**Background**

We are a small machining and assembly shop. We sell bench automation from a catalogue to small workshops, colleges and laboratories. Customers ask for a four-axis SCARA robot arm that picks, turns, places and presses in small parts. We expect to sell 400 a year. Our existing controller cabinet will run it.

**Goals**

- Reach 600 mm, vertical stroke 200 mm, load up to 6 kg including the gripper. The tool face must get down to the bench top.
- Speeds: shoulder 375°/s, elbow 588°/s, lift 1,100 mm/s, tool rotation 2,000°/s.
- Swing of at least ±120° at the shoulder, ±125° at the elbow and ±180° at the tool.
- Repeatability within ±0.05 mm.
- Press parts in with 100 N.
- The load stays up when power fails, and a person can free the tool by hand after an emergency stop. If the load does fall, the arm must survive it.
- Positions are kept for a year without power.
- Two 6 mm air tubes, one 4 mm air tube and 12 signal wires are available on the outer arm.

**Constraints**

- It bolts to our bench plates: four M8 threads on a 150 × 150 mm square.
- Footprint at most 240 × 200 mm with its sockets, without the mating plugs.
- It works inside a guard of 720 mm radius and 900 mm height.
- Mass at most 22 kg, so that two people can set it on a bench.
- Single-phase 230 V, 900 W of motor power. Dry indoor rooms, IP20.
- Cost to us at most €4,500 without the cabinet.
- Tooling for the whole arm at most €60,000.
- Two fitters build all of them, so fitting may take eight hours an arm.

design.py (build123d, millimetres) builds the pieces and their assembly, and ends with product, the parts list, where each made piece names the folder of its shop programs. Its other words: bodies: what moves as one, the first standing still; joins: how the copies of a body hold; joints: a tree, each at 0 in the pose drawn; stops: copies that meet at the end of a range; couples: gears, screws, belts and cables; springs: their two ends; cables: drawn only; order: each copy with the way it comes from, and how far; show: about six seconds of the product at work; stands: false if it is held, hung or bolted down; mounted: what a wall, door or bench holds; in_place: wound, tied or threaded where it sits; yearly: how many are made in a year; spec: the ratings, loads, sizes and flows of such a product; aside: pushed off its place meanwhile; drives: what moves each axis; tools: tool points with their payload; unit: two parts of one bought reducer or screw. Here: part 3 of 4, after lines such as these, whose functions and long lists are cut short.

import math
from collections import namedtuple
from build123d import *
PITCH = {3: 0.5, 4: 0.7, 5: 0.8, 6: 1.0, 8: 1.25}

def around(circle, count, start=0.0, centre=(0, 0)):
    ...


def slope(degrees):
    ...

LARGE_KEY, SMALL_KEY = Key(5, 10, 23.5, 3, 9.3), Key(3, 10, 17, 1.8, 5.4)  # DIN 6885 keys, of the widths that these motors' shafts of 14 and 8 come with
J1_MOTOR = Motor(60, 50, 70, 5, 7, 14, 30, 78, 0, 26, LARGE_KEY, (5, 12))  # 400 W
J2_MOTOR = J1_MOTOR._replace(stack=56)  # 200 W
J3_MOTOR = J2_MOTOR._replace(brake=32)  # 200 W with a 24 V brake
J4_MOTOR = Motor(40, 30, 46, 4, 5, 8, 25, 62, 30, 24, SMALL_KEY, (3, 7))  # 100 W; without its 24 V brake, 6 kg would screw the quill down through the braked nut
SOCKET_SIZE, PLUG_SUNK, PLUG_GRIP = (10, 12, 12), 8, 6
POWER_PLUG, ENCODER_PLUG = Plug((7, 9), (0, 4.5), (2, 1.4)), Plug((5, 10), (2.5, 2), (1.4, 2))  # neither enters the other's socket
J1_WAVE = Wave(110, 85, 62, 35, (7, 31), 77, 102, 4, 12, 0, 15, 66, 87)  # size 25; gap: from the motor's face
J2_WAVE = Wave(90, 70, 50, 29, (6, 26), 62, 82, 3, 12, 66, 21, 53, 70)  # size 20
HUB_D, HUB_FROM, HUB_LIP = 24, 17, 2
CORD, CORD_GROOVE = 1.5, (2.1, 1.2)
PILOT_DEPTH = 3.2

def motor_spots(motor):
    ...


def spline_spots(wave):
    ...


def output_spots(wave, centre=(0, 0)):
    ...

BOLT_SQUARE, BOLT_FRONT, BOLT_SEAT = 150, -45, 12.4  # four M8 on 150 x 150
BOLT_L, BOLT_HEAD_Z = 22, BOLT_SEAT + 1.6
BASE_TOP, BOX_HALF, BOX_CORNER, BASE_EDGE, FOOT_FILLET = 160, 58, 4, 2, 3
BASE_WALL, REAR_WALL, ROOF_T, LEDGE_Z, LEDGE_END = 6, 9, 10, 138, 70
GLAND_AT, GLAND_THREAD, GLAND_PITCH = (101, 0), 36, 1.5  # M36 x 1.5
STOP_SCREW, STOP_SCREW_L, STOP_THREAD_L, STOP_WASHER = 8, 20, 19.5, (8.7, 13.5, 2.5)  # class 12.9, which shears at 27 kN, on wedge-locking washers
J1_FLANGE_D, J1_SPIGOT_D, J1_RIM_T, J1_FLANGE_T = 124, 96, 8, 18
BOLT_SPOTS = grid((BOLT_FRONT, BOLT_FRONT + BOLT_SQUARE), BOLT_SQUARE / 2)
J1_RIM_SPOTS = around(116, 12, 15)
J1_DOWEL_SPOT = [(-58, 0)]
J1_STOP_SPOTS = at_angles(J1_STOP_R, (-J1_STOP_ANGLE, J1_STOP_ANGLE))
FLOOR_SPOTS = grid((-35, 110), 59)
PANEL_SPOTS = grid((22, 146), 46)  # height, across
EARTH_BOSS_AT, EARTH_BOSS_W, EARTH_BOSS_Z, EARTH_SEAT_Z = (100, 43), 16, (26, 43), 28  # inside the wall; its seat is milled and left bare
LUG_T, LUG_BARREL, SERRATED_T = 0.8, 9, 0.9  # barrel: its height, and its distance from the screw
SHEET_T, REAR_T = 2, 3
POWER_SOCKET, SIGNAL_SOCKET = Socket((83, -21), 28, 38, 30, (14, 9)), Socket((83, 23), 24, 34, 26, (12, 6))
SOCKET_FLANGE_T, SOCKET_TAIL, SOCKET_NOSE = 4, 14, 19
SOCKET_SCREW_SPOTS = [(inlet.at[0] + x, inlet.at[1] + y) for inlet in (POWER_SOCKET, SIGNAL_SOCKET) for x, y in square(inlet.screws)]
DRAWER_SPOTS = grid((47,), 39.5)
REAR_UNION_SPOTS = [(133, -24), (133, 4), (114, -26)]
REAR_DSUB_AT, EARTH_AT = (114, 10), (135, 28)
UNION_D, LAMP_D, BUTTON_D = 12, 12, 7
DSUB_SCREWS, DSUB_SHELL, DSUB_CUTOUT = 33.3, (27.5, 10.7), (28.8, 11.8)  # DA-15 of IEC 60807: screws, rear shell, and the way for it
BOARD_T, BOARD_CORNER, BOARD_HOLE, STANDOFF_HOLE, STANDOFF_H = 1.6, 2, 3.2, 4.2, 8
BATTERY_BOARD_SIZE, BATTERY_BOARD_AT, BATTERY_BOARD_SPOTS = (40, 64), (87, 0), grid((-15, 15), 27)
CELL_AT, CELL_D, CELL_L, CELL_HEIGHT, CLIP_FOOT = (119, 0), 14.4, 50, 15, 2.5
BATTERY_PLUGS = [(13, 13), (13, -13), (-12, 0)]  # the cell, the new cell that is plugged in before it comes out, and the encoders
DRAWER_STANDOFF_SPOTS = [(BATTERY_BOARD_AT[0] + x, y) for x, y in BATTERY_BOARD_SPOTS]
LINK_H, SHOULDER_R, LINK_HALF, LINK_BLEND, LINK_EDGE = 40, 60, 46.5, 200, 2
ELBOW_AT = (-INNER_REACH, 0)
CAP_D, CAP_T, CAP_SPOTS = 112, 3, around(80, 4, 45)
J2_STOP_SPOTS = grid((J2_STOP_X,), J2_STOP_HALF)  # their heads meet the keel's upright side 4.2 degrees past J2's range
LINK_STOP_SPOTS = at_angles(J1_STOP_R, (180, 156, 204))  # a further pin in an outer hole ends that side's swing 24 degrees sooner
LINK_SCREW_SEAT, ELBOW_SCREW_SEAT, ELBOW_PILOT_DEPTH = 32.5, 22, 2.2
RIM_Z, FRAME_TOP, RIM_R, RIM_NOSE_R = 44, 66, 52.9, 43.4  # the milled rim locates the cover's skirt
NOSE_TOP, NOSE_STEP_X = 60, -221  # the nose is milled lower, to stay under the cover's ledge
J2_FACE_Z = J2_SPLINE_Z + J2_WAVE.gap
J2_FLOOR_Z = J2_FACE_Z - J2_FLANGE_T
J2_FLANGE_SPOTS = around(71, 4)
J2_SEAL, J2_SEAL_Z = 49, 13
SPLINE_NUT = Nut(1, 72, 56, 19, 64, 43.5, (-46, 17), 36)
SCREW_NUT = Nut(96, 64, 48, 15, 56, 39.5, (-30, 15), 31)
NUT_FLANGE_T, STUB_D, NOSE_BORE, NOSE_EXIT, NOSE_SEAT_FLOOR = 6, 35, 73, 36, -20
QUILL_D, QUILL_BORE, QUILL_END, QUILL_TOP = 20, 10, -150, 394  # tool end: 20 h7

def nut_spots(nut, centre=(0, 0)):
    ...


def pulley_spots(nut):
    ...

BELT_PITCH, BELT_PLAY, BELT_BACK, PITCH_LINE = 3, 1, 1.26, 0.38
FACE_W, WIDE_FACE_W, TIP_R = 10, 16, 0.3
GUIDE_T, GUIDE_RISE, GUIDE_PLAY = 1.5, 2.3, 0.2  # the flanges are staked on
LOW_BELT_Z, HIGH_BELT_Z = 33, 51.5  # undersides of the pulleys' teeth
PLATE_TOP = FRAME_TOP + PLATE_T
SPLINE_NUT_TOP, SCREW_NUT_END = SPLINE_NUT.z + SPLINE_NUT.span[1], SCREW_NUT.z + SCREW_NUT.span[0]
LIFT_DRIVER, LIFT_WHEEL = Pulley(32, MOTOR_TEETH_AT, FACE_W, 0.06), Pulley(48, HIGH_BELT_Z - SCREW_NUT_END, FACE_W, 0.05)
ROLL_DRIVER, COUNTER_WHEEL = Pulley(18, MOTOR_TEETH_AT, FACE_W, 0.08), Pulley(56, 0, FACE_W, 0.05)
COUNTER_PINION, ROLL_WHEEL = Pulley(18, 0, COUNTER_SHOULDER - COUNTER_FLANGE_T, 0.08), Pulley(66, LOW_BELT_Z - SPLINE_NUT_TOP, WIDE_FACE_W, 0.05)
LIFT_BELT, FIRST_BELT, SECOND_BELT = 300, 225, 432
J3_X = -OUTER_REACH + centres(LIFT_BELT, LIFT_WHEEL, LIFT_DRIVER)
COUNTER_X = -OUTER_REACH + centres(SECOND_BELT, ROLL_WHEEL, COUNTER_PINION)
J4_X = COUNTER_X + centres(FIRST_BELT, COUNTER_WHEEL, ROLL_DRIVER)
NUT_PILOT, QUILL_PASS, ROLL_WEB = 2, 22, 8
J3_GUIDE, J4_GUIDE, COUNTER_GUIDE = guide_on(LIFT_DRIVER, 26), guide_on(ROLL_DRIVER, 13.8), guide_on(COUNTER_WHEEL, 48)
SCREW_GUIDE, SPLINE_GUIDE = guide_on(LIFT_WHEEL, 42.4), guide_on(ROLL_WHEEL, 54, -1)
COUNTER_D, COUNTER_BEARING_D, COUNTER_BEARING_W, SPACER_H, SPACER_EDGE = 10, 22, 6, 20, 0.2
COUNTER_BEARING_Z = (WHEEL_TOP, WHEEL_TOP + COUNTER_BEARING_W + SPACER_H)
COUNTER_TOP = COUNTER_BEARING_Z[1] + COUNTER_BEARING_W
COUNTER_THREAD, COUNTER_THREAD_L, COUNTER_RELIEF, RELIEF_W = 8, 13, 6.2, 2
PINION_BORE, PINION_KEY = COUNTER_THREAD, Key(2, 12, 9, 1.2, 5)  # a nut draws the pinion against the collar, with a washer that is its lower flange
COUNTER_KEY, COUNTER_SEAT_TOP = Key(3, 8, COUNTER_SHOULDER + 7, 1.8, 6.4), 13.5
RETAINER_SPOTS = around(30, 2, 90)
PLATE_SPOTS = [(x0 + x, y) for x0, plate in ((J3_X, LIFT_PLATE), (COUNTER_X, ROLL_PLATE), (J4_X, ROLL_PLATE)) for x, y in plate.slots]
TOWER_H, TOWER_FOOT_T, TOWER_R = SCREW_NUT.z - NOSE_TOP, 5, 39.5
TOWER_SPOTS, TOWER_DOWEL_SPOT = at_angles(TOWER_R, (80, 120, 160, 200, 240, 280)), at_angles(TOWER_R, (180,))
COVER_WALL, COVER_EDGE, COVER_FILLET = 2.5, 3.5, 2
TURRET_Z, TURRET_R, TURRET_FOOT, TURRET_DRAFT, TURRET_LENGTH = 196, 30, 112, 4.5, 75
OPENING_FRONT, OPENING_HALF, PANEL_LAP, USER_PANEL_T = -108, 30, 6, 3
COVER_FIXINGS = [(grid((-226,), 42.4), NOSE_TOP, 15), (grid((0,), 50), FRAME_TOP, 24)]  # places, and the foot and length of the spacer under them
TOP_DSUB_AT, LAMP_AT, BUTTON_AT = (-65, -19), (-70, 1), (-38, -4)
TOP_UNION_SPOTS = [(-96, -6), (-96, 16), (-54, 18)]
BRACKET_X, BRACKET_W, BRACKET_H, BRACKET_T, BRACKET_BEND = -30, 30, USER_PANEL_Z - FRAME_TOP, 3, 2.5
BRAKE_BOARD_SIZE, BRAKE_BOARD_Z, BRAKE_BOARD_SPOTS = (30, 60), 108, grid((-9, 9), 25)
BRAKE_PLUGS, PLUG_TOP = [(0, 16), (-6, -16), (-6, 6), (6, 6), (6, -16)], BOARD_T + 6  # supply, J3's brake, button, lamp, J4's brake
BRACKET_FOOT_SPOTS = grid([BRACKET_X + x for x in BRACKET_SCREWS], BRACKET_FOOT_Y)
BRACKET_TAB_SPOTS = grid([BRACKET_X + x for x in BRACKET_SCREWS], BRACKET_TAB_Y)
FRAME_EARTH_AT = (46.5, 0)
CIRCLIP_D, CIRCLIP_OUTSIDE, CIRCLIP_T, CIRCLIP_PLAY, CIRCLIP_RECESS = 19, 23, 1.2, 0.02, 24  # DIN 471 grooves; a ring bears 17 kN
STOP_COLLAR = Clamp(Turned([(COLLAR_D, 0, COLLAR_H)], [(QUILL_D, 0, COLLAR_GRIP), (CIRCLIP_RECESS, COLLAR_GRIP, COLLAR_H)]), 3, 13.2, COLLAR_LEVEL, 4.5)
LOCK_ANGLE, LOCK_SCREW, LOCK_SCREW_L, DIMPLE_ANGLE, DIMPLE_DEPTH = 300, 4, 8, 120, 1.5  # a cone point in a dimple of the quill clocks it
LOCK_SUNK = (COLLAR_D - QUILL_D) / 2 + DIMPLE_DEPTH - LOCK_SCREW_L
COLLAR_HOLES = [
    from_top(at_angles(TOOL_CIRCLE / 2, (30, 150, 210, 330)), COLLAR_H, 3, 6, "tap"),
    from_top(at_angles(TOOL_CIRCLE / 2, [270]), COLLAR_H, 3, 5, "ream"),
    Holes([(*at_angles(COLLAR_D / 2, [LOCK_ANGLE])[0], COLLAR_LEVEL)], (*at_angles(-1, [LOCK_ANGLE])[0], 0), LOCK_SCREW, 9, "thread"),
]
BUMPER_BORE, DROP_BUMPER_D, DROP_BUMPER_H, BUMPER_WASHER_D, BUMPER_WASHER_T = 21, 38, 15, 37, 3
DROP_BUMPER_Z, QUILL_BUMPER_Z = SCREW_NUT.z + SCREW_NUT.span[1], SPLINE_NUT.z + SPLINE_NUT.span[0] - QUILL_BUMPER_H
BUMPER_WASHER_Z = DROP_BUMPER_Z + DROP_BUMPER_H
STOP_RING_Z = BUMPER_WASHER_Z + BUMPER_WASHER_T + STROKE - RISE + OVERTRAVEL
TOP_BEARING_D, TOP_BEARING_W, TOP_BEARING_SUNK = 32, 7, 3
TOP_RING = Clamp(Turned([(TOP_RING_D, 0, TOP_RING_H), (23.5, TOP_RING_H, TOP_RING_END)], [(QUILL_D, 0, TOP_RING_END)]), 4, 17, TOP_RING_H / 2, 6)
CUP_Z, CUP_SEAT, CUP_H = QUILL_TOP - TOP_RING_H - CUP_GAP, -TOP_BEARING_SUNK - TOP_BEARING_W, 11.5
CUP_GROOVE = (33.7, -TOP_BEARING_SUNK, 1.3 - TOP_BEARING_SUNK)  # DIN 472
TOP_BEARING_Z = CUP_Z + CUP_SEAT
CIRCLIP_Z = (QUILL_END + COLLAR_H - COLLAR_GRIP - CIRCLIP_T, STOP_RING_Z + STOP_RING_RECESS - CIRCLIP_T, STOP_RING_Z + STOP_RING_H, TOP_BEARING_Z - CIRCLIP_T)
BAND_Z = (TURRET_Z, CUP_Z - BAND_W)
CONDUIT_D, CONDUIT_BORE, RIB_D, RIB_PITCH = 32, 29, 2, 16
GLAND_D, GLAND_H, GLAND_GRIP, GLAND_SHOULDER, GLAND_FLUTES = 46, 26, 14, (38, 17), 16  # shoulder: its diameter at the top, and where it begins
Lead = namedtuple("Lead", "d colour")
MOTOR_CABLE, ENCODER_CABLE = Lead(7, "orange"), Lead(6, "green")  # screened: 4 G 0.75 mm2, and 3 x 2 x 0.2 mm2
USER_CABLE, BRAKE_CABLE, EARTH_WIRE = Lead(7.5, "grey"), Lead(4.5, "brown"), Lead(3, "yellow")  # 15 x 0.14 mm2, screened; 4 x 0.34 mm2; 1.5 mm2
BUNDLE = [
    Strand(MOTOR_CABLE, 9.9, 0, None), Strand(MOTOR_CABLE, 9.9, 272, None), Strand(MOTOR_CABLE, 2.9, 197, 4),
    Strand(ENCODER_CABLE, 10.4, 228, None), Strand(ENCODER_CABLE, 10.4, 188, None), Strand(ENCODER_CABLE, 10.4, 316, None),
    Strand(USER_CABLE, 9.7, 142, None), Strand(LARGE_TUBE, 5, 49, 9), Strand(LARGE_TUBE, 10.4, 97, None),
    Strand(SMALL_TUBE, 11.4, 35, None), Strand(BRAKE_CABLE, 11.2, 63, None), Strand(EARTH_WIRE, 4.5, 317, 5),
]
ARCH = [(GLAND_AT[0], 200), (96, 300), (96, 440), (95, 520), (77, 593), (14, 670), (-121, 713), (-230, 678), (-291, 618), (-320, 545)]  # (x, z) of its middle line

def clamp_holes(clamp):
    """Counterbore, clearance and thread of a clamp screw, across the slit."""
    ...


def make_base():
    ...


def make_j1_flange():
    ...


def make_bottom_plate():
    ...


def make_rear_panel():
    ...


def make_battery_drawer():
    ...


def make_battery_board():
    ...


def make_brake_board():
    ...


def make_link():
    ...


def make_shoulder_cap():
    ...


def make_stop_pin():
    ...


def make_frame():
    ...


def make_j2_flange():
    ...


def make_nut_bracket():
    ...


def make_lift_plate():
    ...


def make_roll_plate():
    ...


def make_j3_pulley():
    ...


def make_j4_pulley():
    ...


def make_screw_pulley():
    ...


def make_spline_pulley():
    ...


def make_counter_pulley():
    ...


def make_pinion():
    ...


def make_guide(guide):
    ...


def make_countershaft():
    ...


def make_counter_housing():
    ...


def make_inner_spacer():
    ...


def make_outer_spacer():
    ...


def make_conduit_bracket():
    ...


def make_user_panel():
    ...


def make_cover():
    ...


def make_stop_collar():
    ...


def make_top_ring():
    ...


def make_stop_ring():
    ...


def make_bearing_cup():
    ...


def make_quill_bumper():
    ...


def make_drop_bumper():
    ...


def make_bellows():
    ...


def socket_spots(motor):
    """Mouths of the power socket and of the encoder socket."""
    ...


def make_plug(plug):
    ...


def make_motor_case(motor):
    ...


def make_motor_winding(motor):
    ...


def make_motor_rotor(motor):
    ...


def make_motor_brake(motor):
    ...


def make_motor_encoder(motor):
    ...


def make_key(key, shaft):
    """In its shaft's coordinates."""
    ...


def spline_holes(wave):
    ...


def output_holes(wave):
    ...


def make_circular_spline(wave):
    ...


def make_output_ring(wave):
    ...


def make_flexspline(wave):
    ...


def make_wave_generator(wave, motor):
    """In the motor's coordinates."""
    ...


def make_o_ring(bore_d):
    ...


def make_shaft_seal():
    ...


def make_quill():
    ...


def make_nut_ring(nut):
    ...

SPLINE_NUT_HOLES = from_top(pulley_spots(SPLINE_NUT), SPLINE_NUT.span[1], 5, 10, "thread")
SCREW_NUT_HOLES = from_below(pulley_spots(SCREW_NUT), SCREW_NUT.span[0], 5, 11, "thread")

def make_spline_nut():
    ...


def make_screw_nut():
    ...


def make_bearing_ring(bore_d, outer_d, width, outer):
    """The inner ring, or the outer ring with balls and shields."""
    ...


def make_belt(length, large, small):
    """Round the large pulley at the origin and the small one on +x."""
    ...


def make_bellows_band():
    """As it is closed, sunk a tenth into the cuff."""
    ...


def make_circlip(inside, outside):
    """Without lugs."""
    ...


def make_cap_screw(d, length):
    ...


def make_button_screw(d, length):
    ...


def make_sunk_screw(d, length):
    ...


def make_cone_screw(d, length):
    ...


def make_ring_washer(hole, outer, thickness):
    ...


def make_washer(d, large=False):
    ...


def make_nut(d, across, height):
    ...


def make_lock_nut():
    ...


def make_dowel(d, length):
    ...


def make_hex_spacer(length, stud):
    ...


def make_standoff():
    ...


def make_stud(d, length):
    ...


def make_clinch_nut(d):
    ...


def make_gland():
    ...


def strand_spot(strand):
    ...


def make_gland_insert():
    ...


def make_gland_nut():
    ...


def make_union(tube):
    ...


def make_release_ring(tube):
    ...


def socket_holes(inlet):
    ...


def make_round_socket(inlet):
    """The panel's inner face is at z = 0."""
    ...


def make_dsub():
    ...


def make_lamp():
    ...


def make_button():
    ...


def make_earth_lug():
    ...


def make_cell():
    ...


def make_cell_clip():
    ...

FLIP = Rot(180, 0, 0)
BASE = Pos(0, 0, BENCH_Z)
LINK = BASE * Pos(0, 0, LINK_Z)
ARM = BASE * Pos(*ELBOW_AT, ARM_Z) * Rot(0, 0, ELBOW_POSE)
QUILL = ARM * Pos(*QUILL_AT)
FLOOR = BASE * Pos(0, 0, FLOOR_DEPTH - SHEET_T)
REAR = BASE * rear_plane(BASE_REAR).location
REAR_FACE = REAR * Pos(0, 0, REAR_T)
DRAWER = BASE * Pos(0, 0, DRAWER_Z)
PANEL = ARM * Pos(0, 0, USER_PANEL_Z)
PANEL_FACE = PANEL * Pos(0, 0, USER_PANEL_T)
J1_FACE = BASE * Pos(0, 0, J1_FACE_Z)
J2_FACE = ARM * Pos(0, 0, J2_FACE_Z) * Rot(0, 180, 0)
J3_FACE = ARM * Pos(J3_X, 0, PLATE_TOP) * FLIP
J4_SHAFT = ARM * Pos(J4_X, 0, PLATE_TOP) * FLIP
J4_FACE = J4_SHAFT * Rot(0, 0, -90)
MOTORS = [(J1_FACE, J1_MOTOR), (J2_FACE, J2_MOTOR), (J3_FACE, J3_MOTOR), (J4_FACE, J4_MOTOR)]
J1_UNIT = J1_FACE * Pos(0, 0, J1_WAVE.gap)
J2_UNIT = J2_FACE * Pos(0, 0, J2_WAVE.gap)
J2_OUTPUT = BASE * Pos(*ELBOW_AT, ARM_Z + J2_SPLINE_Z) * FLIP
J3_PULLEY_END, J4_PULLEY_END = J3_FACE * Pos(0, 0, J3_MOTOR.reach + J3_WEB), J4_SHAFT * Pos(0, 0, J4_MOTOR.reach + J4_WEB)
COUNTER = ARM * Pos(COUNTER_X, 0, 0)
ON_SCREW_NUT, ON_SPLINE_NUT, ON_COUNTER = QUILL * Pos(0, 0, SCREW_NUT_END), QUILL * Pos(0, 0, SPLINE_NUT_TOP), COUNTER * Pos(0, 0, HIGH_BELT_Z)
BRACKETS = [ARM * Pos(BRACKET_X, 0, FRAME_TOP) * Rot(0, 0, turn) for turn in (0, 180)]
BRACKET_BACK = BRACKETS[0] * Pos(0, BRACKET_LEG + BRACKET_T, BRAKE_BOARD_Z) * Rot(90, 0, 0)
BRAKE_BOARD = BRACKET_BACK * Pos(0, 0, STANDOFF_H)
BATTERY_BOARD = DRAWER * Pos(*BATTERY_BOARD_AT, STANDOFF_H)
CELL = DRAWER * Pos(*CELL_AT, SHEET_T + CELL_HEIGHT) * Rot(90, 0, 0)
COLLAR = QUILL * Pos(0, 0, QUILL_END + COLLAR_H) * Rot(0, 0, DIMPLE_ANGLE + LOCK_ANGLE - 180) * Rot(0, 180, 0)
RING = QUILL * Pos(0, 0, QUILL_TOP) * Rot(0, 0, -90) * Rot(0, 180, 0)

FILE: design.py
EARTH_SEATS = [REAR * Pos(*EARTH_AT) * FLIP * Rot(0, 0, 90), ARM * Pos(*FRAME_EARTH_AT, FRAME_TOP) * Rot(0, 0, 135), BASE * Pos(*EARTH_BOSS_AT, EARTH_SEAT_Z) * Rot(0, 180, 0)]
LUGS = [seat * Pos(0, 0, SERRATED_T) for seat in EARTH_SEATS]
STOP_SEATS = [BASE * Pos(*spot, BASE_TOP) for spot in J1_STOP_SPOTS] + [LINK * Pos(*spot, LINK_H) for spot in J2_STOP_SPOTS]
GLANDS = [BASE * Pos(*GLAND_AT, BASE_TOP), PANEL_FACE]
INSERTS = [GLANDS[0], Pos(GLANDS[1].position) * Rot(0, 180, 0)]
DSUBS = [REAR_FACE * Pos(*REAR_DSUB_AT) * Rot(0, 0, 90), PANEL_FACE * Pos(*TOP_DSUB_AT)]
UNIONS = [[face * Pos(*spot) for spot in spots] for face, spots in ((REAR_FACE, REAR_UNION_SPOTS), (PANEL_FACE, TOP_UNION_SPOTS))]
LARGE_UNIONS, SMALL_UNIONS = UNIONS[0][:2] + UNIONS[1][:2], [UNIONS[0][2], UNIONS[1][2]]
SET_IN = CORD_GROOVE[1] - CORD / 2  # an O-ring's middle below the face


def heads_up(frame, spots, z):
    return [frame * Pos(x, y, z) for x, y in spots]


def heads_down(frame, spots, z):
    return [place * FLIP for place in heads_up(frame, spots, z)]


def across(frame, holes, sunk=0, k=0):
    """A screw that lies in one of these holes, its head sunk so far."""
    return frame * Plane(holes.at[k], z_dir=-Vector(holes.way)).offset(-sunk).location


def on_seat(frame, guide):
    return frame * Pos(0, 0, guide.at - GUIDE_T * (guide.way < 0))


def copies(piece, places):
    return [place * piece for place in places]


if __name__ == "__main__":
    inner_6900, outer_6900 = (make_bearing_ring(COUNTER_D, COUNTER_BEARING_D, COUNTER_BEARING_W, outer) for outer in (False, True))
    inner_6804, outer_6804 = (make_bearing_ring(QUILL_D, TOP_BEARING_D, TOP_BEARING_W, outer) for outer in (False, True))
    counter_bearings = [COUNTER * Pos(0, 0, z) for z in COUNTER_BEARING_Z]
    hub_end = J1_MOTOR.reach + HUB_LIP
    assembly = Compound(children=[
        # base
        BASE * make_base(),  # Base-1
        *copies(make_washer(8), heads_up(BASE, BOLT_SPOTS, BOLT_SEAT)),  # Base washer
        *copies(make_cap_screw(8, BOLT_L), heads_up(BASE, BOLT_SPOTS, BOLT_HEAD_Z)),  # Base bolt
        *copies(make_ring_washer(*STOP_WASHER), STOP_SEATS),  # Stop washer
        *copies(make_cap_screw(STOP_SCREW, STOP_SCREW_L), [seat * Pos(0, 0, STOP_WASHER[2]) for seat in STOP_SEATS]),  # Stop screw
        *copies(make_gland(), GLANDS),  # Gland
        *copies(make_gland_insert(), INSERTS),  # Gland insert
        FLOOR * make_bottom_plate(),  # Bottom plate-1
        *copies(make_button_screw(3, 6), heads_down(FLOOR, FLOOR_SPOTS, 0)),  # Bottom screw
        DRAWER * make_battery_drawer(),  # Battery drawer-1
        *copies(make_button_screw(3, 5), heads_up(REAR_FACE, DRAWER_SPOTS, SHEET_T)),  # Drawer screw
        *copies(make_standoff(), heads_up(DRAWER, DRAWER_STANDOFF_SPOTS, 0) + heads_up(BRACKET_BACK, BRAKE_BOARD_SPOTS, 0)),  # Standoff
        BATTERY_BOARD * make_battery_board(),  # Battery board-1
        *copies(make_button_screw(3, 6), heads_up(BATTERY_BOARD, BATTERY_BOARD_SPOTS, BOARD_T) + heads_up(BRAKE_BOARD, BRAKE_BOARD_SPOTS, BOARD_T)),  # Board screw
        DRAWER * Pos(*CELL_AT, SHEET_T) * make_cell_clip(),  # Cell clip-1
        DRAWER * Pos(*CELL_AT) * FLIP * make_clinch_nut(3),  # Clip nut-1
        DRAWER * Pos(*CELL_AT, SHEET_T + CLIP_FOOT) * make_button_screw(3, 6),  # Clip screw-1
        CELL * make_cell(),  # Backup cell-1
        # rear panel
        REAR * make_rear_panel(),  # Rear panel-1
        *copies(make_button_screw(4, 10), heads_up(REAR_FACE, PANEL_SPOTS, 0)),  # Rear screw
        REAR * Pos(*POWER_SOCKET.at) * make_round_socket(POWER_SOCKET),  # Power socket-1
        REAR * Pos(*SIGNAL_SOCKET.at) * make_round_socket(SIGNAL_SOCKET),  # Encoder socket-1
        *copies(make_button_screw(3, 8), heads_up(REAR_FACE, SOCKET_SCREW_SPOTS, 0)),  # Socket screw
        *copies(make_dsub(), DSUBS),  # User socket
        *copies(make_hex_spacer(5, 5), [place for dsub in DSUBS for place in heads_up(dsub, around(DSUB_SCREWS, 2), 1)]),  # Jack screw
        *copies(make_union(6), LARGE_UNIONS),  # Large union
        *copies(make_release_ring(6), LARGE_UNIONS),  # Blue ring
        *copies(make_union(4), SMALL_UNIONS),  # Small union
        *copies(make_release_ring(4), SMALL_UNIONS),  # Red ring

        *copies(make_nut(UNION_D, 14, 3), heads_down(REAR, REAR_UNION_SPOTS, 0) + heads_down(PANEL, TOP_UNION_SPOTS + [LAMP_AT], 0)),  # Panel nut
        *copies(make_ring_washer(4.3, 8, SERRATED_T), EARTH_SEATS),  # Earth washer
        *copies(make_earth_lug(), LUGS),  # Earth lug
        EARTH_SEATS[0] * Pos(0, 0, -REAR_T) * make_stud(4, 10),  # Earth stud-1
        LUGS[0] * Pos(0, 0, LUG_T) * make_nut(4, 7, 3.2),  # Earth nut-1
        *copies(make_cap_screw(4, 10), [lug * Pos(0, 0, LUG_T) for lug in LUGS[1:]]),  # Earth screw
        # J1
        J1_FACE * make_j1_flange(),  # J1 flange-1
        *copies(make_cap_screw(3, 12), heads_up(BASE, J1_RIM_SPOTS, BASE_TOP - 3.3)),  # J1 flange screw
        *copies(make_dowel(3, 10), heads_up(BASE, J1_DOWEL_SPOT, BASE_TOP - J1_RIM_T - 5) + heads_up(QUILL, TOWER_DOWEL_SPOT, NOSE_TOP - 5)),  # Dowel
        *copies(make_shaft_seal(), [face * Pos(0, 0, PILOT_DEPTH) for face in (J1_FACE, J2_FACE)]),  # Shaft seal
        J1_FACE * make_motor_case(J1_MOTOR),  # J1 motor case-1
        J1_FACE * make_motor_winding(J1_MOTOR),  # J1 stator-1
        J1_FACE * make_motor_rotor(J1_MOTOR),  # J1 rotor-1
        J1_FACE * make_motor_encoder(J1_MOTOR),  # J1 encoder-1
        *copies(make_cap_screw(5, 16), [place for face in (J1_FACE, J2_FACE) for place in heads_down(face, motor_spots(J1_MOTOR), -J1_MOTOR.flange)]),  # Motor screw
        *copies(make_plug(POWER_PLUG), [face * Pos(socket_spots(motor)[0]) for face, motor in MOTORS]),  # Motor plug
        *copies(make_plug(ENCODER_PLUG), [face * Pos(socket_spots(motor)[1]) for face, motor in MOTORS]),  # Encoder plug
        *copies(make_key(LARGE_KEY, J1_MOTOR.shaft), [J1_FACE, J2_FACE, J3_FACE]),  # Motor key
        J1_FACE * make_wave_generator(J1_WAVE, J1_MOTOR),  # J1 wave generator-1
        *copies(make_washer(5), [face * Pos(0, 0, hub_end) for face in (J1_FACE, J2_FACE)]),  # Generator washer
        *copies(make_cap_screw(5, 12), [face * Pos(0, 0, hub_end + 1) for face in (J1_FACE, J2_FACE)]),  # Generator screw
        J1_UNIT * make_circular_spline(J1_WAVE),  # J1 circular spline-1
        J1_UNIT * make_output_ring(J1_WAVE),  # J1 bearing ring-1
        J1_UNIT * make_flexspline(J1_WAVE),  # J1 flexspline-1
        J1_UNIT * Pos(0, 0, SET_IN) * make_o_ring(J1_WAVE.spline_seal),  # J1 spline O-ring-1
        J1_UNIT * Pos(0, 0, J1_WAVE.height - SET_IN) * make_o_ring(J1_WAVE.output_seal),  # J1 output O-ring-1
        *copies(make_cap_screw(4, 20), heads_down(J1_FACE, spline_spots(J1_WAVE), 4.5)),  # J1 spline screw
        # inner link
        LINK * make_link(),  # Inner link-1
        *copies(make_cap_screw(4, 35), heads_up(LINK, output_spots(J1_WAVE), LINK_SCREW_SEAT)),  # Shoulder screw
        LINK * Pos(0, 0, LINK_H - CAP_T) * make_shoulder_cap(),  # Shoulder cap-1
        *copies(make_sunk_screw(3, 10), heads_up(LINK, CAP_SPOTS, LINK_H - 0.04)),  # Cap screw
        LINK * Pos(*LINK_STOP_SPOTS[0]) * make_stop_pin(),  # Stop pin-1
        *copies(make_cap_screw(3, 30), heads_down(LINK, output_spots(J2_WAVE, ELBOW_AT), ELBOW_SCREW_SEAT)),  # Elbow screw
        # J2
        ARM * make_frame(),  # Arm frame-1
        J2_UNIT * make_circular_spline(J2_WAVE),  # J2 circular spline-1
        J2_OUTPUT * make_output_ring(J2_WAVE),  # J2 bearing ring-1
        J2_OUTPUT * make_flexspline(J2_WAVE),  # J2 flexspline-1
        J2_UNIT * Pos(0, 0, SET_IN) * make_o_ring(J2_WAVE.spline_seal),  # J2 spline O-ring-1
        J2_OUTPUT * Pos(0, 0, J2_WAVE.height - SET_IN) * make_o_ring(J2_WAVE.output_seal),  # J2 output O-ring-1
        *copies(make_cap_screw(3, 16), heads_up(ARM, spline_spots(J2_WAVE), J2_FLOOR_Z - 3.3)),  # J2 spline screw
        J2_FACE * make_j2_flange(),  # J2 flange-1
        J2_FACE * Pos(0, 0, J2_SEAL_Z) * make_o_ring(J2_SEAL),  # J2 flange O-ring-1
        *copies(make_cap_screw(4, 16), heads_up(ARM, J2_FLANGE_SPOTS, J2_FACE_Z)),  # J2 flange screw
        J2_FACE * make_motor_case(J2_MOTOR),  # J2 motor case-1
        J2_FACE * make_motor_winding(J2_MOTOR),  # J2 stator-1
        J2_FACE * make_motor_rotor(J2_MOTOR),  # J2 rotor-1
        J2_FACE * make_motor_encoder(J2_MOTOR),  # J2 encoder-1
        J2_FACE * make_wave_generator(J2_WAVE, J2_MOTOR),  # J2 wave generator-1
        # J3
        ARM * Pos(J3_X, 0, FRAME_TOP) * make_lift_plate(),  # Lift plate-1
        J3_FACE * make_motor_case(J3_MOTOR),  # J3 motor case-1
        J3_FACE * make_motor_winding(J3_MOTOR),  # J3 stator-1
        J3_FACE * make_motor_rotor(J3_MOTOR),  # J3 rotor-1
        J3_FACE * make_motor_brake(J3_MOTOR),  # J3 brake-1
        J3_FACE * make_motor_encoder(J3_MOTOR),  # J3 encoder-1
        *copies(make_cap_screw(5, 12), heads_down(J3_FACE, motor_spots(J3_MOTOR), -J3_MOTOR.flange)),  # J3 motor screw
        J3_FACE * make_j3_pulley(),  # J3 pulley-1
        on_seat(J3_FACE, J3_GUIDE) * make_guide(J3_GUIDE),  # J3 belt guide-1
        J3_PULLEY_END * make_washer(5),  # J3 pulley washer-1
        J3_PULLEY_END * Pos(0, 0, 1) * make_cap_screw(5, 14),  # J3 pulley screw-1
        QUILL * Pos(0, 0, HIGH_BELT_Z + BELT_PLAY / 2) * make_belt(LIFT_BELT, LIFT_WHEEL, LIFT_DRIVER),  # Lift belt-1
        ON_SCREW_NUT * make_screw_pulley(),  # Screw nut pulley-1
        on_seat(ON_SCREW_NUT, SCREW_GUIDE) * make_guide(SCREW_GUIDE),  # Screw nut belt guide-1
        *copies(make_cap_screw(5, 22), heads_down(QUILL, pulley_spots(SCREW_NUT), HIGH_BELT_Z)),  # Lift pulley screw
        QUILL * Pos(0, 0, NOSE_TOP) * make_nut_bracket(),  # Nut bracket-1
        *copies(make_cap_screw(3, 12), heads_up(QUILL, TOWER_SPOTS, NOSE_TOP + TOWER_FOOT_T)),  # Nut bracket screw
        QUILL * Pos(0, 0, SCREW_NUT.z) * make_nut_ring(SCREW_NUT),  # Screw nut bearing-1
        QUILL * Pos(0, 0, SCREW_NUT.z) * make_screw_nut(),  # Screw nut-1
        *copies(make_cap_screw(4, 16), [place for nut in (SPLINE_NUT, SCREW_NUT) for place in heads_up(QUILL, nut_spots(nut), nut.z + NUT_FLANGE_T)]),  # Nut screw
        QUILL * Pos(0, 0, DROP_BUMPER_Z) * make_drop_bumper(),  # Drop bumper-1
        QUILL * Pos(0, 0, BUMPER_WASHER_Z) * make_ring_washer(BUMPER_BORE, BUMPER_WASHER_D, BUMPER_WASHER_T),  # Bumper washer-1
        QUILL * Pos(0, 0, QUILL_BUMPER_Z) * make_quill_bumper(),  # Quill bumper-1
        # J4
        *copies(make_roll_plate(), [ARM * Pos(x, 0, FRAME_TOP) for x in (COUNTER_X, J4_X)]),  # Roll plate
        *copies(make_washer(4), heads_up(ARM, PLATE_SPOTS, PLATE_TOP)),  # Plate washer
        *copies(make_cap_screw(4, 12), heads_up(ARM, PLATE_SPOTS, PLATE_TOP + 0.8)),  # Plate screw
        J4_FACE * make_motor_case(J4_MOTOR),  # J4 motor case-1
        J4_FACE * make_motor_winding(J4_MOTOR),  # J4 stator-1
        J4_SHAFT * make_motor_rotor(J4_MOTOR),  # J4 rotor-1
        J4_SHAFT * make_motor_brake(J4_MOTOR),  # J4 brake-1
        J4_FACE * make_motor_encoder(J4_MOTOR),  # J4 encoder-1
        *copies(make_cap_screw(4, 10), [place for x in (COUNTER_X, J4_X) for place in heads_up(ARM * Pos(x, 0, 0), motor_spots(J4_MOTOR), PLATE_TOP + J4_MOTOR.flange)]),  # Roll screw
        J4_SHAFT * make_j4_pulley(),  # J4 pulley-1
        on_seat(J4_SHAFT, J4_GUIDE) * make_guide(J4_GUIDE),  # J4 belt guide-1
        J4_SHAFT * make_key(SMALL_KEY, J4_MOTOR.shaft),  # J4 key-1
        J4_PULLEY_END * make_cap_screw(3, 8),  # J4 pulley screw-1
        COUNTER * Pos(0, 0, HIGH_BELT_Z + BELT_PLAY / 2) * make_belt(FIRST_BELT, COUNTER_WHEEL, ROLL_DRIVER),  # First roll belt-1
        COUNTER * Pos(0, 0, LOW_BELT_Z) * make_countershaft(),  # Countershaft-1
        COUNTER * Pos(0, 0, LOW_BELT_Z) * make_pinion(),  # Countershaft pinion-1
        COUNTER * Pos(0, 0, LOW_BELT_Z) * make_key(PINION_KEY, PINION_BORE),  # Pinion key-1
        COUNTER * Pos(0, 0, LOW_BELT_Z - GUIDE_T) * make_washer(COUNTER_THREAD, large=True),  # Pinion washer-1
        COUNTER * Pos(0, 0, LOW_BELT_Z) * make_key(COUNTER_KEY, COUNTER_D),  # Countershaft key-1
        ON_COUNTER * make_counter_pulley(),  # Countershaft pulley-1
        on_seat(ON_COUNTER, COUNTER_GUIDE) * make_guide(COUNTER_GUIDE),  # Countershaft belt guide-1
        COUNTER * Pos(0, 0, PLATE_TOP) * make_counter_housing(),  # Countershaft housing-1
        *copies(inner_6900, counter_bearings),  # Countershaft inner ring
        *copies(outer_6900, counter_bearings),  # Countershaft outer ring
        counter_bearings[1] * Pos(0, 0, -SPACER_H) * make_inner_spacer(),  # Inner spacer-1
        counter_bearings[1] * Pos(0, 0, -SPACER_H) * make_outer_spacer(),  # Outer spacer-1
        *copies(make_washer(4, large=True), heads_up(COUNTER, RETAINER_SPOTS, COUNTER_TOP)),  # Retaining washer
        *copies(make_button_screw(4, 8), heads_up(COUNTER, RETAINER_SPOTS, COUNTER_TOP + 1)),  # Retaining screw
        COUNTER * Pos(0, 0, COUNTER_TOP) * make_washer(COUNTER_THREAD),  # Countershaft washer-1
        *copies(make_lock_nut(), [COUNTER * Pos(0, 0, COUNTER_TOP + 1.6), COUNTER * Pos(0, 0, LOW_BELT_Z - GUIDE_T) * FLIP]),  # Countershaft nut
        QUILL * Pos(0, 0, LOW_BELT_Z + BELT_PLAY / 2) * make_belt(SECOND_BELT, ROLL_WHEEL, COUNTER_PINION),  # Second roll belt-1
        ON_SPLINE_NUT * make_spline_pulley(),  # Spline nut pulley-1
        on_seat(ON_SPLINE_NUT, SPLINE_GUIDE) * make_guide(SPLINE_GUIDE),  # Spline nut belt guide-1
        *copies(make_cap_screw(5, 16), heads_up(QUILL, pulley_spots(SPLINE_NUT), SPLINE_NUT_TOP + ROLL_WEB)),  # Roll pulley screw
        QUILL * Pos(0, 0, SPLINE_NUT.z) * make_nut_ring(SPLINE_NUT),  # Spline nut bearing-1
        QUILL * Pos(0, 0, SPLINE_NUT.z) * make_spline_nut(),  # Spline nut-1
        # quill
        QUILL * Pos(0, 0, QUILL_END) * make_quill(),  # Quill-1
        COLLAR * make_stop_collar(),  # Stop collar-1
        across(COLLAR, clamp_holes(STOP_COLLAR)[1]) * make_cap_screw(3, 12),  # Collar screw-1
        across(COLLAR, COLLAR_HOLES[2], LOCK_SUNK) * make_cone_screw(LOCK_SCREW, LOCK_SCREW_L),  # Flange set screw-1
        QUILL * Pos(0, 0, STOP_RING_Z) * make_stop_ring(),  # Stop ring-1
        RING * make_top_ring(),  # Top ring-1
        across(RING, clamp_holes(TOP_RING)[1]) * make_cap_screw(4, 20),  # Ring screw-1
        *copies(make_circlip(CIRCLIP_D, CIRCLIP_OUTSIDE), [QUILL * Pos(0, 0, z) for z in CIRCLIP_Z]),  # Circlip
        QUILL * Pos(0, 0, CUP_Z) * make_bearing_cup(),  # Bearing cup-1
        QUILL * Pos(0, 0, CUP_Z + CUP_GROOVE[1]) * make_circlip(29.5, CUP_GROOVE[0]),  # Cup circlip-1
        QUILL * Pos(0, 0, TOP_BEARING_Z) * inner_6804,  # Bellows inner ring-1
        QUILL * Pos(0, 0, TOP_BEARING_Z) * outer_6804,  # Bellows outer ring-1
        QUILL * Pos(0, 0, TURRET_Z) * make_bellows(),  # Bellows-1
        *copies(make_bellows_band(), [QUILL * Pos(0, 0, z) for z in BAND_Z]),  # Bellows band
        # user panel and cover
        *copies(make_conduit_bracket(), BRACKETS),  # Conduit bracket
        *copies(make_cap_screw(4, 10), heads_up(ARM, BRACKET_FOOT_SPOTS, FRAME_TOP + BRACKET_T)),  # Bracket screw
        *copies(make_clinch_nut(4), heads_down(PANEL, BRACKET_TAB_SPOTS, -BRACKET_T)),  # Clinch nut
        BRAKE_BOARD * make_brake_board(),  # Brake board-1
        PANEL * make_user_panel(),  # User panel-1
        *copies(make_button_screw(4, 8), heads_up(PANEL_FACE, BRACKET_TAB_SPOTS, 0)),  # User panel screw
        PANEL * FLIP * make_gland_nut(),  # Gland nut-1
        PANEL_FACE * Pos(*LAMP_AT) * make_lamp(),  # Lamp-1
        PANEL_FACE * Pos(*BUTTON_AT) * make_button(),  # Brake release button-1
        PANEL_FACE * Pos(*BUTTON_AT) * make_nut(BUTTON_D, 10, 1.8),  # Button nut-1
        *copies(make_hex_spacer(COVER_FIXINGS[0][2], 6), heads_up(ARM, *COVER_FIXINGS[0][:2])),  # Front spacer
        *copies(make_hex_spacer(COVER_FIXINGS[1][2], 6), heads_up(ARM, *COVER_FIXINGS[1][:2])),  # Rear spacer
        ARM * make_cover(),  # Cover-1
        *copies(make_button_screw(3, 8), [place for spots, foot, spacer in COVER_FIXINGS for place in heads_up(ARM, spots, foot + spacer + COVER_WALL)]),  # Cover screw
    ])


# ================================================================ harness


def point(frame, *xyz):
    return (frame * Pos(*xyz)).position


def way(frame, *xyz):
    return point(frame, *xyz) - frame.position


def laid(body, corners, radius):
    """A cable along these corners, each rounded to the radius."""
    ways = [(b - a).normalized() for a, b in zip(corners, corners[1:])]
    through = [(corners[0], ways[0])]
    for corner, before, after in zip(corners[1:], ways, ways[1:]):
        run = radius * slope(before.get_angle(after) / 2)
        if run > 0.5:
            through += [(corner - before * run, before), (corner + after * run, after)]
    return [[body, list(spot), list(heading)] for spot, heading in through + [(corners[-1], ways[-1])]]


def routed(body, lead, start, end, route):
    """From one terminal to another. A route is the straight from the first, the corners between, and the straight to the second; no bend is under three diameters."""
    first, *between, last = route
    corners = [point(start, 0, 0, first), *[point({"base": BASE, "arm": ARM}[body], *corner) for corner in between], point(end, 0, 0, last)]
    return laid(body, [start.position, *corners, end.position], 3 * lead.d + 0.5)


CONDUIT_FOOT, CONDUIT_END = (point(gland, 0, 0, GLAND_H - GLAND_GRIP) for gland in GLANDS)
CONDUIT = Wire([
    Edge.make_line(CONDUIT_FOOT, point(BASE, ARCH[0][0], 0, ARCH[0][1])),
    Edge.make_spline([point(BASE, x, 0, z) for x, z in ARCH] + [CONDUIT_END], tangents=[(0, 0, 1), (0, 0, -1)]),
])


def in_conduit(share, out=0, side=0):
    """A point beside the conduit's middle line; behind the shoulder's axis it stays with the base, in front with the link."""
    middle, heading = CONDUIT @ share, CONDUIT % share
    spot = middle + Vector(0, 1, 0).cross(heading) * out + Vector(0, side, 0)
    return ["base" if middle.X > 0 else "link", list(spot), list(heading)]


def conduit_rib():
    quarters, radius, through = round(4 * CONDUIT.length / RIB_PITCH), CONDUIT_D / 2 - 0.2, []
    for k in range(2, quarters - 1):
        cosine, sine = math.cos(k * math.pi / 2), math.sin(k * math.pi / 2)
        body, spot, heading = in_conduit(k / quarters, radius * cosine, radius * sine)
        turning = Vector(0, 1, 0).cross(Vector(heading)) * -sine + Vector(0, cosine, 0)
        through.append([body, spot, list((turning * 2 * math.pi * radius + Vector(heading) * RIB_PITCH).normalized())])
    return through


CONDUIT_SHARES = [k / 24 for k in range(25)]


def cable(lead, through):
    return {"d": lead.d, "finish": lead.colour + " plastic", "through": through}


def wire(body, lead, start, end, route):
    return cable(lead, routed(body, lead, start, end, route))


def harness(place, start, end, in_base, in_arm):
    """From the rear panel up the conduit, at a place in the bundle, to a terminal in the outer arm."""
    lead, (out, side) = BUNDLE[place].lead, strand_spot(BUNDLE[place])
    foot, head = (insert * Pos(out, side, level) * turn for insert, level, turn in ((INSERTS[0], -ROOF_T, FLIP), (INSERTS[1], ROOF_T, Rot())))
    return cable(lead, routed("base", lead, start, foot, in_base) + [in_conduit(share, out, side) for share in CONDUIT_SHARES] + routed("arm", lead, head, end, in_arm))


def behind(frame, depth, spot=(0, 0)):
    """A terminal at the back of a fitting. Every terminal's z is the way that its lead leaves."""
    return frame * Pos(*spot, -depth) * FLIP


POWER_TAILS, SIGNAL_TAILS = ([behind(REAR, SOCKET_TAIL, spot) for spot in around(0.6 * inlet.shell, count, 0, inlet.at)] for inlet, count in ((POWER_SOCKET, 8), (SIGNAL_SOCKET, 5)))
MOTOR_ENDS, ENCODER_ENDS = ([behind(face * Pos(socket_spots(motor)[which]), PLUG_GRIP) for face, motor in MOTORS] for which in (0, 1))
BRAKE_ENDS = [face * Pos(motor.size / 2 + 3, 0, -motor.stack - motor.brake / 2) * Rot(0, 90, 0) for face, motor in ((J3_FACE, J3_MOTOR), (J4_SHAFT, J4_MOTOR))]
DSUB_ENDS, UNION_ENDS = [behind(dsub, 10) for dsub in DSUBS], [[behind(union, 14) for union in unions] for unions in UNIONS]
LUG_ENDS = [lug * Pos(LUG_BARREL, 0, LUG_BARREL) for lug in LUGS]
BOARD_ENDS, BATTERY_ENDS = heads_up(BRAKE_BOARD, BRAKE_PLUGS, PLUG_TOP), heads_up(BATTERY_BOARD, BATTERY_PLUGS, PLUG_TOP)


def cell_lead(colour, side):
    pole, plug = point(CELL, 0, 0, -side * CELL_L / 2), point(BATTERY_ENDS[0], 0, side, 0)
    out = pole + Vector(0, 6 * side, 0)
    return cable(Lead(1.4, colour), laid("base", [pole, out, Vector(plug.X, out.Y, plug.Z + 6), plug + Vector(0, 0, 6), plug], 4.5))


# Rails, all from the controller's cabinet unless named:
#   motors, 230 V: J1 2.8 A (8.4 peak), J2 and J3 1.6 A (4.8), J4 1.0 A (3.0); one servo drive each, by 16 pins of the power socket (10 A a pin): three phases and the earth core
#   encoders, 5 V 0.2 A each and RS-485 to their drives, by 16 pins of the encoder socket; every screen ends on its socket's shell
#   brakes of J3 and J4, 24 V 0.3 and 0.25 A, switched in both poles by the cabinet's safety relay, by two pins of the power socket to the brake board (1 A fuse)
#   standing 24 V, 0.6 A, by two more pins to the brake board (1 A fuse): the lamp (10 mA), and the two-pole button that lifts both brakes by hand, also after a stop
#   encoder memory, 3.6 V 0.2 mA from the backup cell by the battery board (100 mA fuse) to the encoder cables at their socket
#   user: 15 wires of 30 V 1 A between the D-subs, and three air tubes at 6 bar
#   earth: base, rear panel and frame each have a wire of their own, from a leading pin of the power socket to a lug of their own;
#     each motor's earth core lands on its case through its plug, so that four conductors earth the outer arm
#   the mains fuse, the stop button and its two-channel circuit are in the cabinet: the drives brake first (stop category 1), and are then cut with both poles of the brakes;
#     after a trip or a loss of mains each drive shorts its motor's windings, which brakes the arm
# The harness is made and tested as one unit with the two round sockets. The D-subs' crimped contacts click in after it is laid.
# Each lead makes a loop in the base, which lets the rear panel come out by 70
CABLES = [
    cable(Lead(CONDUIT_D, "black"), [in_conduit(share) for share in CONDUIT_SHARES]),
    cable(Lead(RIB_D, "black"), conduit_rib()),  # its spiral rib
    wire("base", MOTOR_CABLE, POWER_TAILS[4], MOTOR_ENDS[0], (11, (52, -39, 59), (39, -24, 13), 42)),
    wire("base", ENCODER_CABLE, SIGNAL_TAILS[3], ENCODER_ENDS[0], (65, (62, 50, 44), (82, 30, 13), 16)),
    harness(1, POWER_TAILS[2], MOTOR_ENDS[1], (54, (58, -22, 98), (75, -22, 114), 10), (12, (-9, 3, 187), 27)),
    harness(0, POWER_TAILS[6], MOTOR_ENDS[2], (41, (48, 13, 107), (72, 4, 122), 17), (17, (-85, -21, 190), 11)),
    harness(2, POWER_TAILS[0], MOTOR_ENDS[3], (18, (53, 13, 87), (58, -25, 111), 15), (28, (-48, 16, 199), 65)),
    harness(3, SIGNAL_TAILS[0], ENCODER_ENDS[1], (2, (51, -27, 91), (48, -31, 127), 17), (23, (1, 1, 190), 6)),
    harness(4, SIGNAL_TAILS[4], ENCODER_ENDS[2], (8, (68, 16, 74), (55, 37, 94), 9), (24, (-66, 18, 207), (-107, 15, 204), 18)),
    harness(5, SIGNAL_TAILS[1], ENCODER_ENDS[3], (2, (63, -34, 85), (67, -53, 122), 17), (10, (-6, -17, 211), (-62, -27, 204), 6)),
    harness(6, DSUB_ENDS[0], DSUB_ENDS[1], (73, (47, 38, 103), (90, 36, 115), 12), (17, (-28, 0, 204), 22)),
    harness(7, UNION_ENDS[0][0], UNION_ENDS[1][0], (54, (46, 44, 114), (78, 34, 85), 8), (7, (-16, -7, 192), 15)),
    harness(8, UNION_ENDS[0][1], UNION_ENDS[1][1], (19, (99, 4, 56), (107, 46, 68), 5), (23, (-43, -12, 215), 23)),
    harness(9, UNION_ENDS[0][2], UNION_ENDS[1][2], (7, (78, -8, 89), (100, -7, 69), 64), (12, (-26, -7, 218), 15)),
    harness(10, POWER_TAILS[7], BOARD_ENDS[0], (8, (73, 2, 64), (73, -11, 86), 19), (8, (-18, -7, 205), 7)),
    harness(11, POWER_TAILS[3], LUG_ENDS[1], (8, (99, -17, 64), (98, -43, 75), 10), (2, (4, -7, 212), 29)),
    wire("base", EARTH_WIRE, POWER_TAILS[1], LUG_ENDS[0], (10, (106, 6, 102), 9)),
    wire("base", EARTH_WIRE, POWER_TAILS[5], LUG_ENDS[2], (24, (48, 2, 55), (34, 17, 6), 11)),
    wire("arm", Lead(3, "brown"), BRAKE_ENDS[0], BOARD_ENDS[1], (2, (-80, -23, 150), (-51, -22, 154), 3)),
    wire("arm", Lead(3, "brown"), BRAKE_ENDS[1], BOARD_ENDS[4], (4, (-33, 6, 153), 5)),
    wire("arm", Lead(3, "white"), behind(PANEL_FACE, 19, BUTTON_AT), BOARD_ENDS[2], (3, (-38, 1, 206), 7)),
    wire("arm", Lead(2, "white"), behind(PANEL_FACE, 16, LAMP_AT), BOARD_ENDS[3], (4, (-46, 8, 200), 6)),
    wire("base", Lead(3, "red"), BATTERY_ENDS[2], SIGNAL_TAILS[2], (6, (43, -13, 73), 69)),  # with slack for the drawer
    cell_lead("red", 1),
    cell_lead("black", -1),
]


# ================================================================ product

PAINT, UP, DOWN, BACK, FORTH = "#d6d6d8 paint", [0, 0, 1], [0, 0, -1], [1, 0, 0], [-1, 0, 0]


def many(name, first, last=None):
    """Copies 1 to first, or first to last."""
    return [f"{name}-{k}" for k in (range(first, last + 1) if last else range(1, first + 1))]


def one(*names):
    return [f"{name}-1" for name in names]


def made(name, material, finish, **more):
    return {name: {"folder": name.lower().replace(" ", "_"), "material": material, "finish": finish, **more}}


def bought(name, sold_as, material, finish, grams, threads=(), **more):
    return {name: {"bought": sold_as, "material": material, "finish": finish, "grams": grams, **({"threads": list(threads)} if threads else {}), **more}}


def standard(sizes, **more):
    return {name: {"bought": size, **more} for name, size in sizes.items()}


def thread(male, d, pitch, start, end):
    return {"male": male, "d": d, "pitch": pitch, "from": [0, 0, start], "to": [0, 0, end]}


def tapped(holes):
    return [{"male": False, "d": holes.d, "pitch": PITCH[holes.d], "from": list(spot), "to": list(Vector(spot) + Vector(holes.way) * holes.depth)} for spot in holes.at]


def servo(axis, motor, sold_as, case, stator, rotor, encoder):
    d, depth = motor.end_thread
    shaft_end = [thread(False, d, PITCH[d], motor.reach, motor.reach - depth)]
    return {
        **bought(f"{axis} motor case", sold_as, "aluminium 6063-T6", "#26272a paint", case),
        **bought(f"{axis} stator", sold_as, "copper", "copper", stator),
        **bought(f"{axis} rotor", sold_as, "steel C45", "steel", rotor, shaft_end),
        **bought(f"{axis} encoder", sold_as, "PBT-GF30", "#8c1c1c plastic", encoder),
    }

def strain_wave(axis, wave, sold_as, ring_finish, spline, ring, hat, generator):
    steel = "alloy steel 42CrMo4"
    return {
        **bought(f"{axis} circular spline", sold_as, steel, "steel", spline, tapped(spline_holes(wave))),
        **bought(f"{axis} bearing ring", sold_as, "bearing steel 100Cr6", ring_finish, ring, tapped(output_holes(wave))),
        **bought(f"{axis} flexspline", sold_as, steel, "blackened steel", hat),
        **bought(f"{axis} wave generator", sold_as, steel, "steel", generator),
    }


def motor_parts(axis):
    return one(f"{axis} motor case", f"{axis} stator", f"{axis} rotor", f"{axis} encoder") + one(f"{axis} brake") * (axis in ("J3", "J4"))


def gear_parts(axis):
    return one(f"{axis} circular spline", f"{axis} bearing ring", f"{axis} flexspline")


def hinge(name, on, moves, frame, z=0, **more):
    return {"name": name, "type": "hinge", "on": on, "moves": moves, "at": list(point(frame, 0, 0, z)), "axis": UP, **more}


def put(names, heading=None, travel=40):
    return {"put": names, **({"from": list(heading), "travel": travel} if heading else {})}


def group(name, *steps):
    return {"group": name, "steps": list(steps)}


def hook_in(name, ahead):
    """A flanged pulley is lowered where its belt's loop is wider, and drawn back into it."""
    return {"put": [name], "path": [list(way(ARM, -ahead, 0, 0)), [0, 0, 50]]}


def screw_in(name, place):
    return put([name], way(place, 0, 0, 1), 30)


J3_SERVO = "AC servo motor 60 mm 200 W 230 V 0.64 N m with 24 V 7 W brake and 17-bit absolute encoder"
J4_SERVO = "AC servo motor 40 mm 100 W 230 V 0.32 N m with 24 V 6 W brake and 17-bit absolute encoder"
GLAND_SET = f"swivel conduit gland M{GLAND_THREAD} x {GLAND_PITCH} for NW {CONDUIT_BORE} with a slit cable clamping insert"
QUILL_SET = "ball screw spline 20 mm, lead 20, with rotary nuts"
BOARD_SIDE = way(BRAKE_BOARD, 0, 0, 1)
PULLEYS = ("J3", "J4", "Screw nut", "Spline nut", "Countershaft")
QUILL_PARTS = one("Quill", "Stop ring", "Stop collar", "Collar screw", "Flange set screw") + many("Circlip", 3)

product = {
    "name": "Four-axis SCARA robot arm, 600 mm, 6 kg",
    "yearly": 400,
    "pieces": {
        **made("Base", "aluminium A356", PAINT),
        **made("Inner link", "aluminium A356", PAINT),
        **made("Arm frame", "aluminium A356", PAINT),
        **made("Cover", "ABS V0", "#d6d6d8 plastic"),
        **made("Shoulder cap", "aluminium 5052-H32", PAINT),
        **made("Bottom plate", "steel DC01", "zinc steel"),
        **made("Rear panel", "steel DC01", PAINT),
        **made("Battery drawer", "steel DC01", "zinc steel"),
        **made("User panel", "steel DC01", "#e6e3d2 paint"),
        **made("Conduit bracket", "mild steel S235", "zinc steel"),
        **made("Lift plate", "mild steel S235", "zinc steel"),
        **made("Roll plate", "mild steel S235", "zinc steel"),
        **{k: v for name in ("J1 flange", "J2 flange", "Nut bracket", "Countershaft housing", "Bearing cup") for k, v in made(name, "aluminium 6061-T6", "aluminium").items()},
        **{k: v for name in PULLEYS for k, v in made(f"{name} pulley", "aluminium 6061-T6", "#6b6a66 anodised aluminium", set=True).items()},
        **{k: v for name in PULLEYS for k, v in made(f"{name} belt guide", "aluminium 5052-H32", "aluminium").items()},
        **made("Countershaft pinion", "aluminium 6061-T6", "#6b6a66 anodised aluminium"),
        **made("Countershaft", "steel C45", "blackened steel"),
        **made("Inner spacer", "free-cutting steel 11SMnPb30", "blackened steel"),
        **made("Outer spacer", "free-cutting steel 11SMnPb30", "blackened steel"),
        **made("Stop collar", "stainless steel 303", "stainless steel"),
        **made("Stop ring", "stainless steel 303", "stainless steel"),
        **made("Top ring", "stainless steel 303", "stainless steel"),
        **made("Stop pin", "structural steel S355", "zinc steel"),
        **made("Quill bumper", "rubber NBR", "#7c7e82 rubber"),
        **made("Drop bumper", "rubber PU", "#c8922a rubber"),
        **made("Bellows", "rubber CR", "black rubber"),
        **made("Battery board", "FR4", "green"),
        **made("Brake board", "FR4", "green"),
        **servo("J1", J1_MOTOR, "AC servo motor 60 mm 400 W 230 V 1.27 N m with 17-bit absolute encoder", 330, 560, 300, 90),
        **servo("J2", J2_MOTOR, "AC servo motor 60 mm 200 W 230 V 0.64 N m with 17-bit absolute encoder", 270, 330, 210, 90),
        **servo("J3", J3_MOTOR, J3_SERVO, 270, 330, 270, 90),
        **bought("J3 brake", J3_SERVO, "steel C45", "blackened steel", 380),
        **servo("J4", J4_MOTOR, J4_SERVO, 150, 110, 140, 50),
        **bought("J4 brake", J4_SERVO, "steel C45", "blackened steel", 200),
        **strain_wave("J1", J1_WAVE, "strain wave reducer size 25, 80:1, with cross-roller bearing", "#b4b5b8 paint", 480, 560, 130, 140),
        **strain_wave("J2", J2_WAVE, "strain wave reducer size 20, 50:1, with cross-roller bearing", "blackened steel", 290, 340, 90, 90),
        **bought("Quill", QUILL_SET, "hardened shaft steel", "chrome", 960),
        **bought("Spline nut", QUILL_SET, "bearing steel 100Cr6", "steel", 400, tapped(SPLINE_NUT_HOLES)),
        **bought("Spline nut bearing", QUILL_SET, "bearing steel 100Cr6", "steel", 230),
        **bought("Screw nut", QUILL_SET, "bearing steel 100Cr6", "steel", 270, tapped(SCREW_NUT_HOLES)),
        **bought("Screw nut bearing", QUILL_SET, "bearing steel 100Cr6", "steel", 135),
        **bought("Lift belt", f"timing belt {LIFT_BELT}-3GT-{FACE_W - BELT_PLAY}", "rubber CR", "black rubber", 7),
        **bought("First roll belt", f"timing belt {FIRST_BELT}-3GT-{FACE_W - BELT_PLAY}", "rubber CR", "black rubber", 5),
        **bought("Second roll belt", f"timing belt {SECOND_BELT}-3GT-{WIDE_FACE_W - BELT_PLAY}", "rubber CR", "black rubber", 16),
        **bought("Shaft seal", "rotary shaft seal 14 x 24 x 6", "rubber NBR", "black rubber", 3),
        **bought("Motor key", "parallel key DIN 6885 A 5 x 5 x 10", "steel C45", "steel", 2),
        **bought("J4 key", "parallel key DIN 6885 A 3 x 3 x 10", "steel C45", "steel", 0.7),
        **bought("Pinion key", "parallel key DIN 6885 A 2 x 2 x 12", "steel C45", "steel", 0.4),
        **bought("Countershaft key", "parallel key DIN 6885 A 3 x 3 x 8", "steel C45", "steel", 0.5),
        **bought("Stop washer", "wedge-locking washer pair DIN 25201 M8", "stainless steel 316", "stainless steel", 1.5),
        **bought("Earth washer", "serrated lock washer DIN 6798 A 4.3", "spring steel", "zinc steel", 0.2),
        **bought("Pinion washer", "wide washer 8.4 x 20 x 1.5", "stainless steel 304", "stainless steel", 3),
        **bought("Flange set screw", f"set screw with cone point ISO 4027 M{LOCK_SCREW} x {LOCK_SCREW_L}", "bolt steel 23MnB4", "blackened steel", 0.5, [thread(True, LOCK_SCREW, PITCH[LOCK_SCREW], 0, DIMPLE_DEPTH - LOCK_SCREW_L)]),
        **bought("Retaining washer", "large washer ISO 7093 M4", "steel DC01", "zinc steel", 0.8),
        **bought("Bellows band", "stepless band clamp 47 mm, 4 x 0.5", "stainless steel 304", "blackened steel", 2.5, flexible=True),
        **bought("Circlip", "circlip without lugs (spiral ring) 20 x 1.2 for a DIN 471 groove", "spring steel", "blackened steel", 1.3, flexible=True),
        **bought("Cup circlip", "circlip without lugs (spiral ring) 32 x 1.2 for a DIN 472 groove", "spring steel", "blackened steel", 2, flexible=True),
        **bought("Gland", GLAND_SET, "PA6", "black plastic", 32, [thread(True, GLAND_THREAD, GLAND_PITCH, 0, -ROOF_T)]),
        **bought("Gland insert", GLAND_SET, "rubber NBR", "black rubber", 4),
        **bought("Gland nut", f"slotted lock nut M{GLAND_THREAD} x {GLAND_PITCH}", "brass C360", "nickel", 21, [thread(False, GLAND_THREAD, GLAND_PITCH, 0, 6)]),
        **bought("Power socket", "round socket for rear mounting, shell 28, 24 pins, 500 V 10 A", "zinc", "nickel", 65, tapped(socket_holes(POWER_SOCKET))),
        **bought("Encoder socket", "round socket for rear mounting, shell 24, 19 pins, 125 V 5 A", "zinc", "nickel", 50, tapped(socket_holes(SIGNAL_SOCKET))),
        **bought("User socket", "D-sub socket DA-15 with crimp contacts, 30 V 1 A", "steel DC01", "nickel", 10),
        **bought("Jack screw", "D-sub jack screw M3", "brass C360", "nickel", 1, [thread(True, 3, PITCH[3], 0, -5)]),
        **bought("Large union", "push-in bulkhead union 6 mm", "brass C360", "nickel", 15, [thread(True, UNION_D, 1, 0, -14)]),
        **bought("Blue ring", "push-in bulkhead union 6 mm", "acetal (POM)", "#1d3f94 plastic", 0.4),
        **bought("Small union", "push-in bulkhead union 4 mm", "brass C360", "nickel", 16, [thread(True, UNION_D, 1, 0, -14)]),
        **bought("Red ring", "push-in bulkhead union 4 mm", "acetal (POM)", "#d01818 plastic", 0.4),
        **bought("Panel nut", "lock nut M12 x 1", "brass C360", "nickel", 1.5, [thread(False, UNION_D, 1, 0, 3)]),
        **bought("Lamp", "LED panel lamp 12 mm, red, 10 mA", "PC", "#e01414 plastic", 5, [thread(True, LAMP_D, 1, 0, -16)]),
        **bought("Brake release button", "two-pole push button switch 7 mm, 30 V 1 A", "PA6", "black plastic", 3, [thread(True, BUTTON_D, 0.75, 3, -USER_PANEL_T)]),
        **bought("Button nut", "lock nut M7 x 0.75", "brass C360", "nickel", 0.7, [thread(False, BUTTON_D, 0.75, 0, 1.8)]),
        **bought("Motor plug", "keyed motor plug, 3 pins and earth, 250 V 10 A", "PA6", "white plastic", 3),
        **bought("Encoder plug", "keyed encoder plug, 7 pins, 30 V 1 A", "PA6", "black plastic", 3),
        **bought("Earth lug", "angled ring terminal M4 for one wire of 1.5 mm2", "copper", "tin", 1),
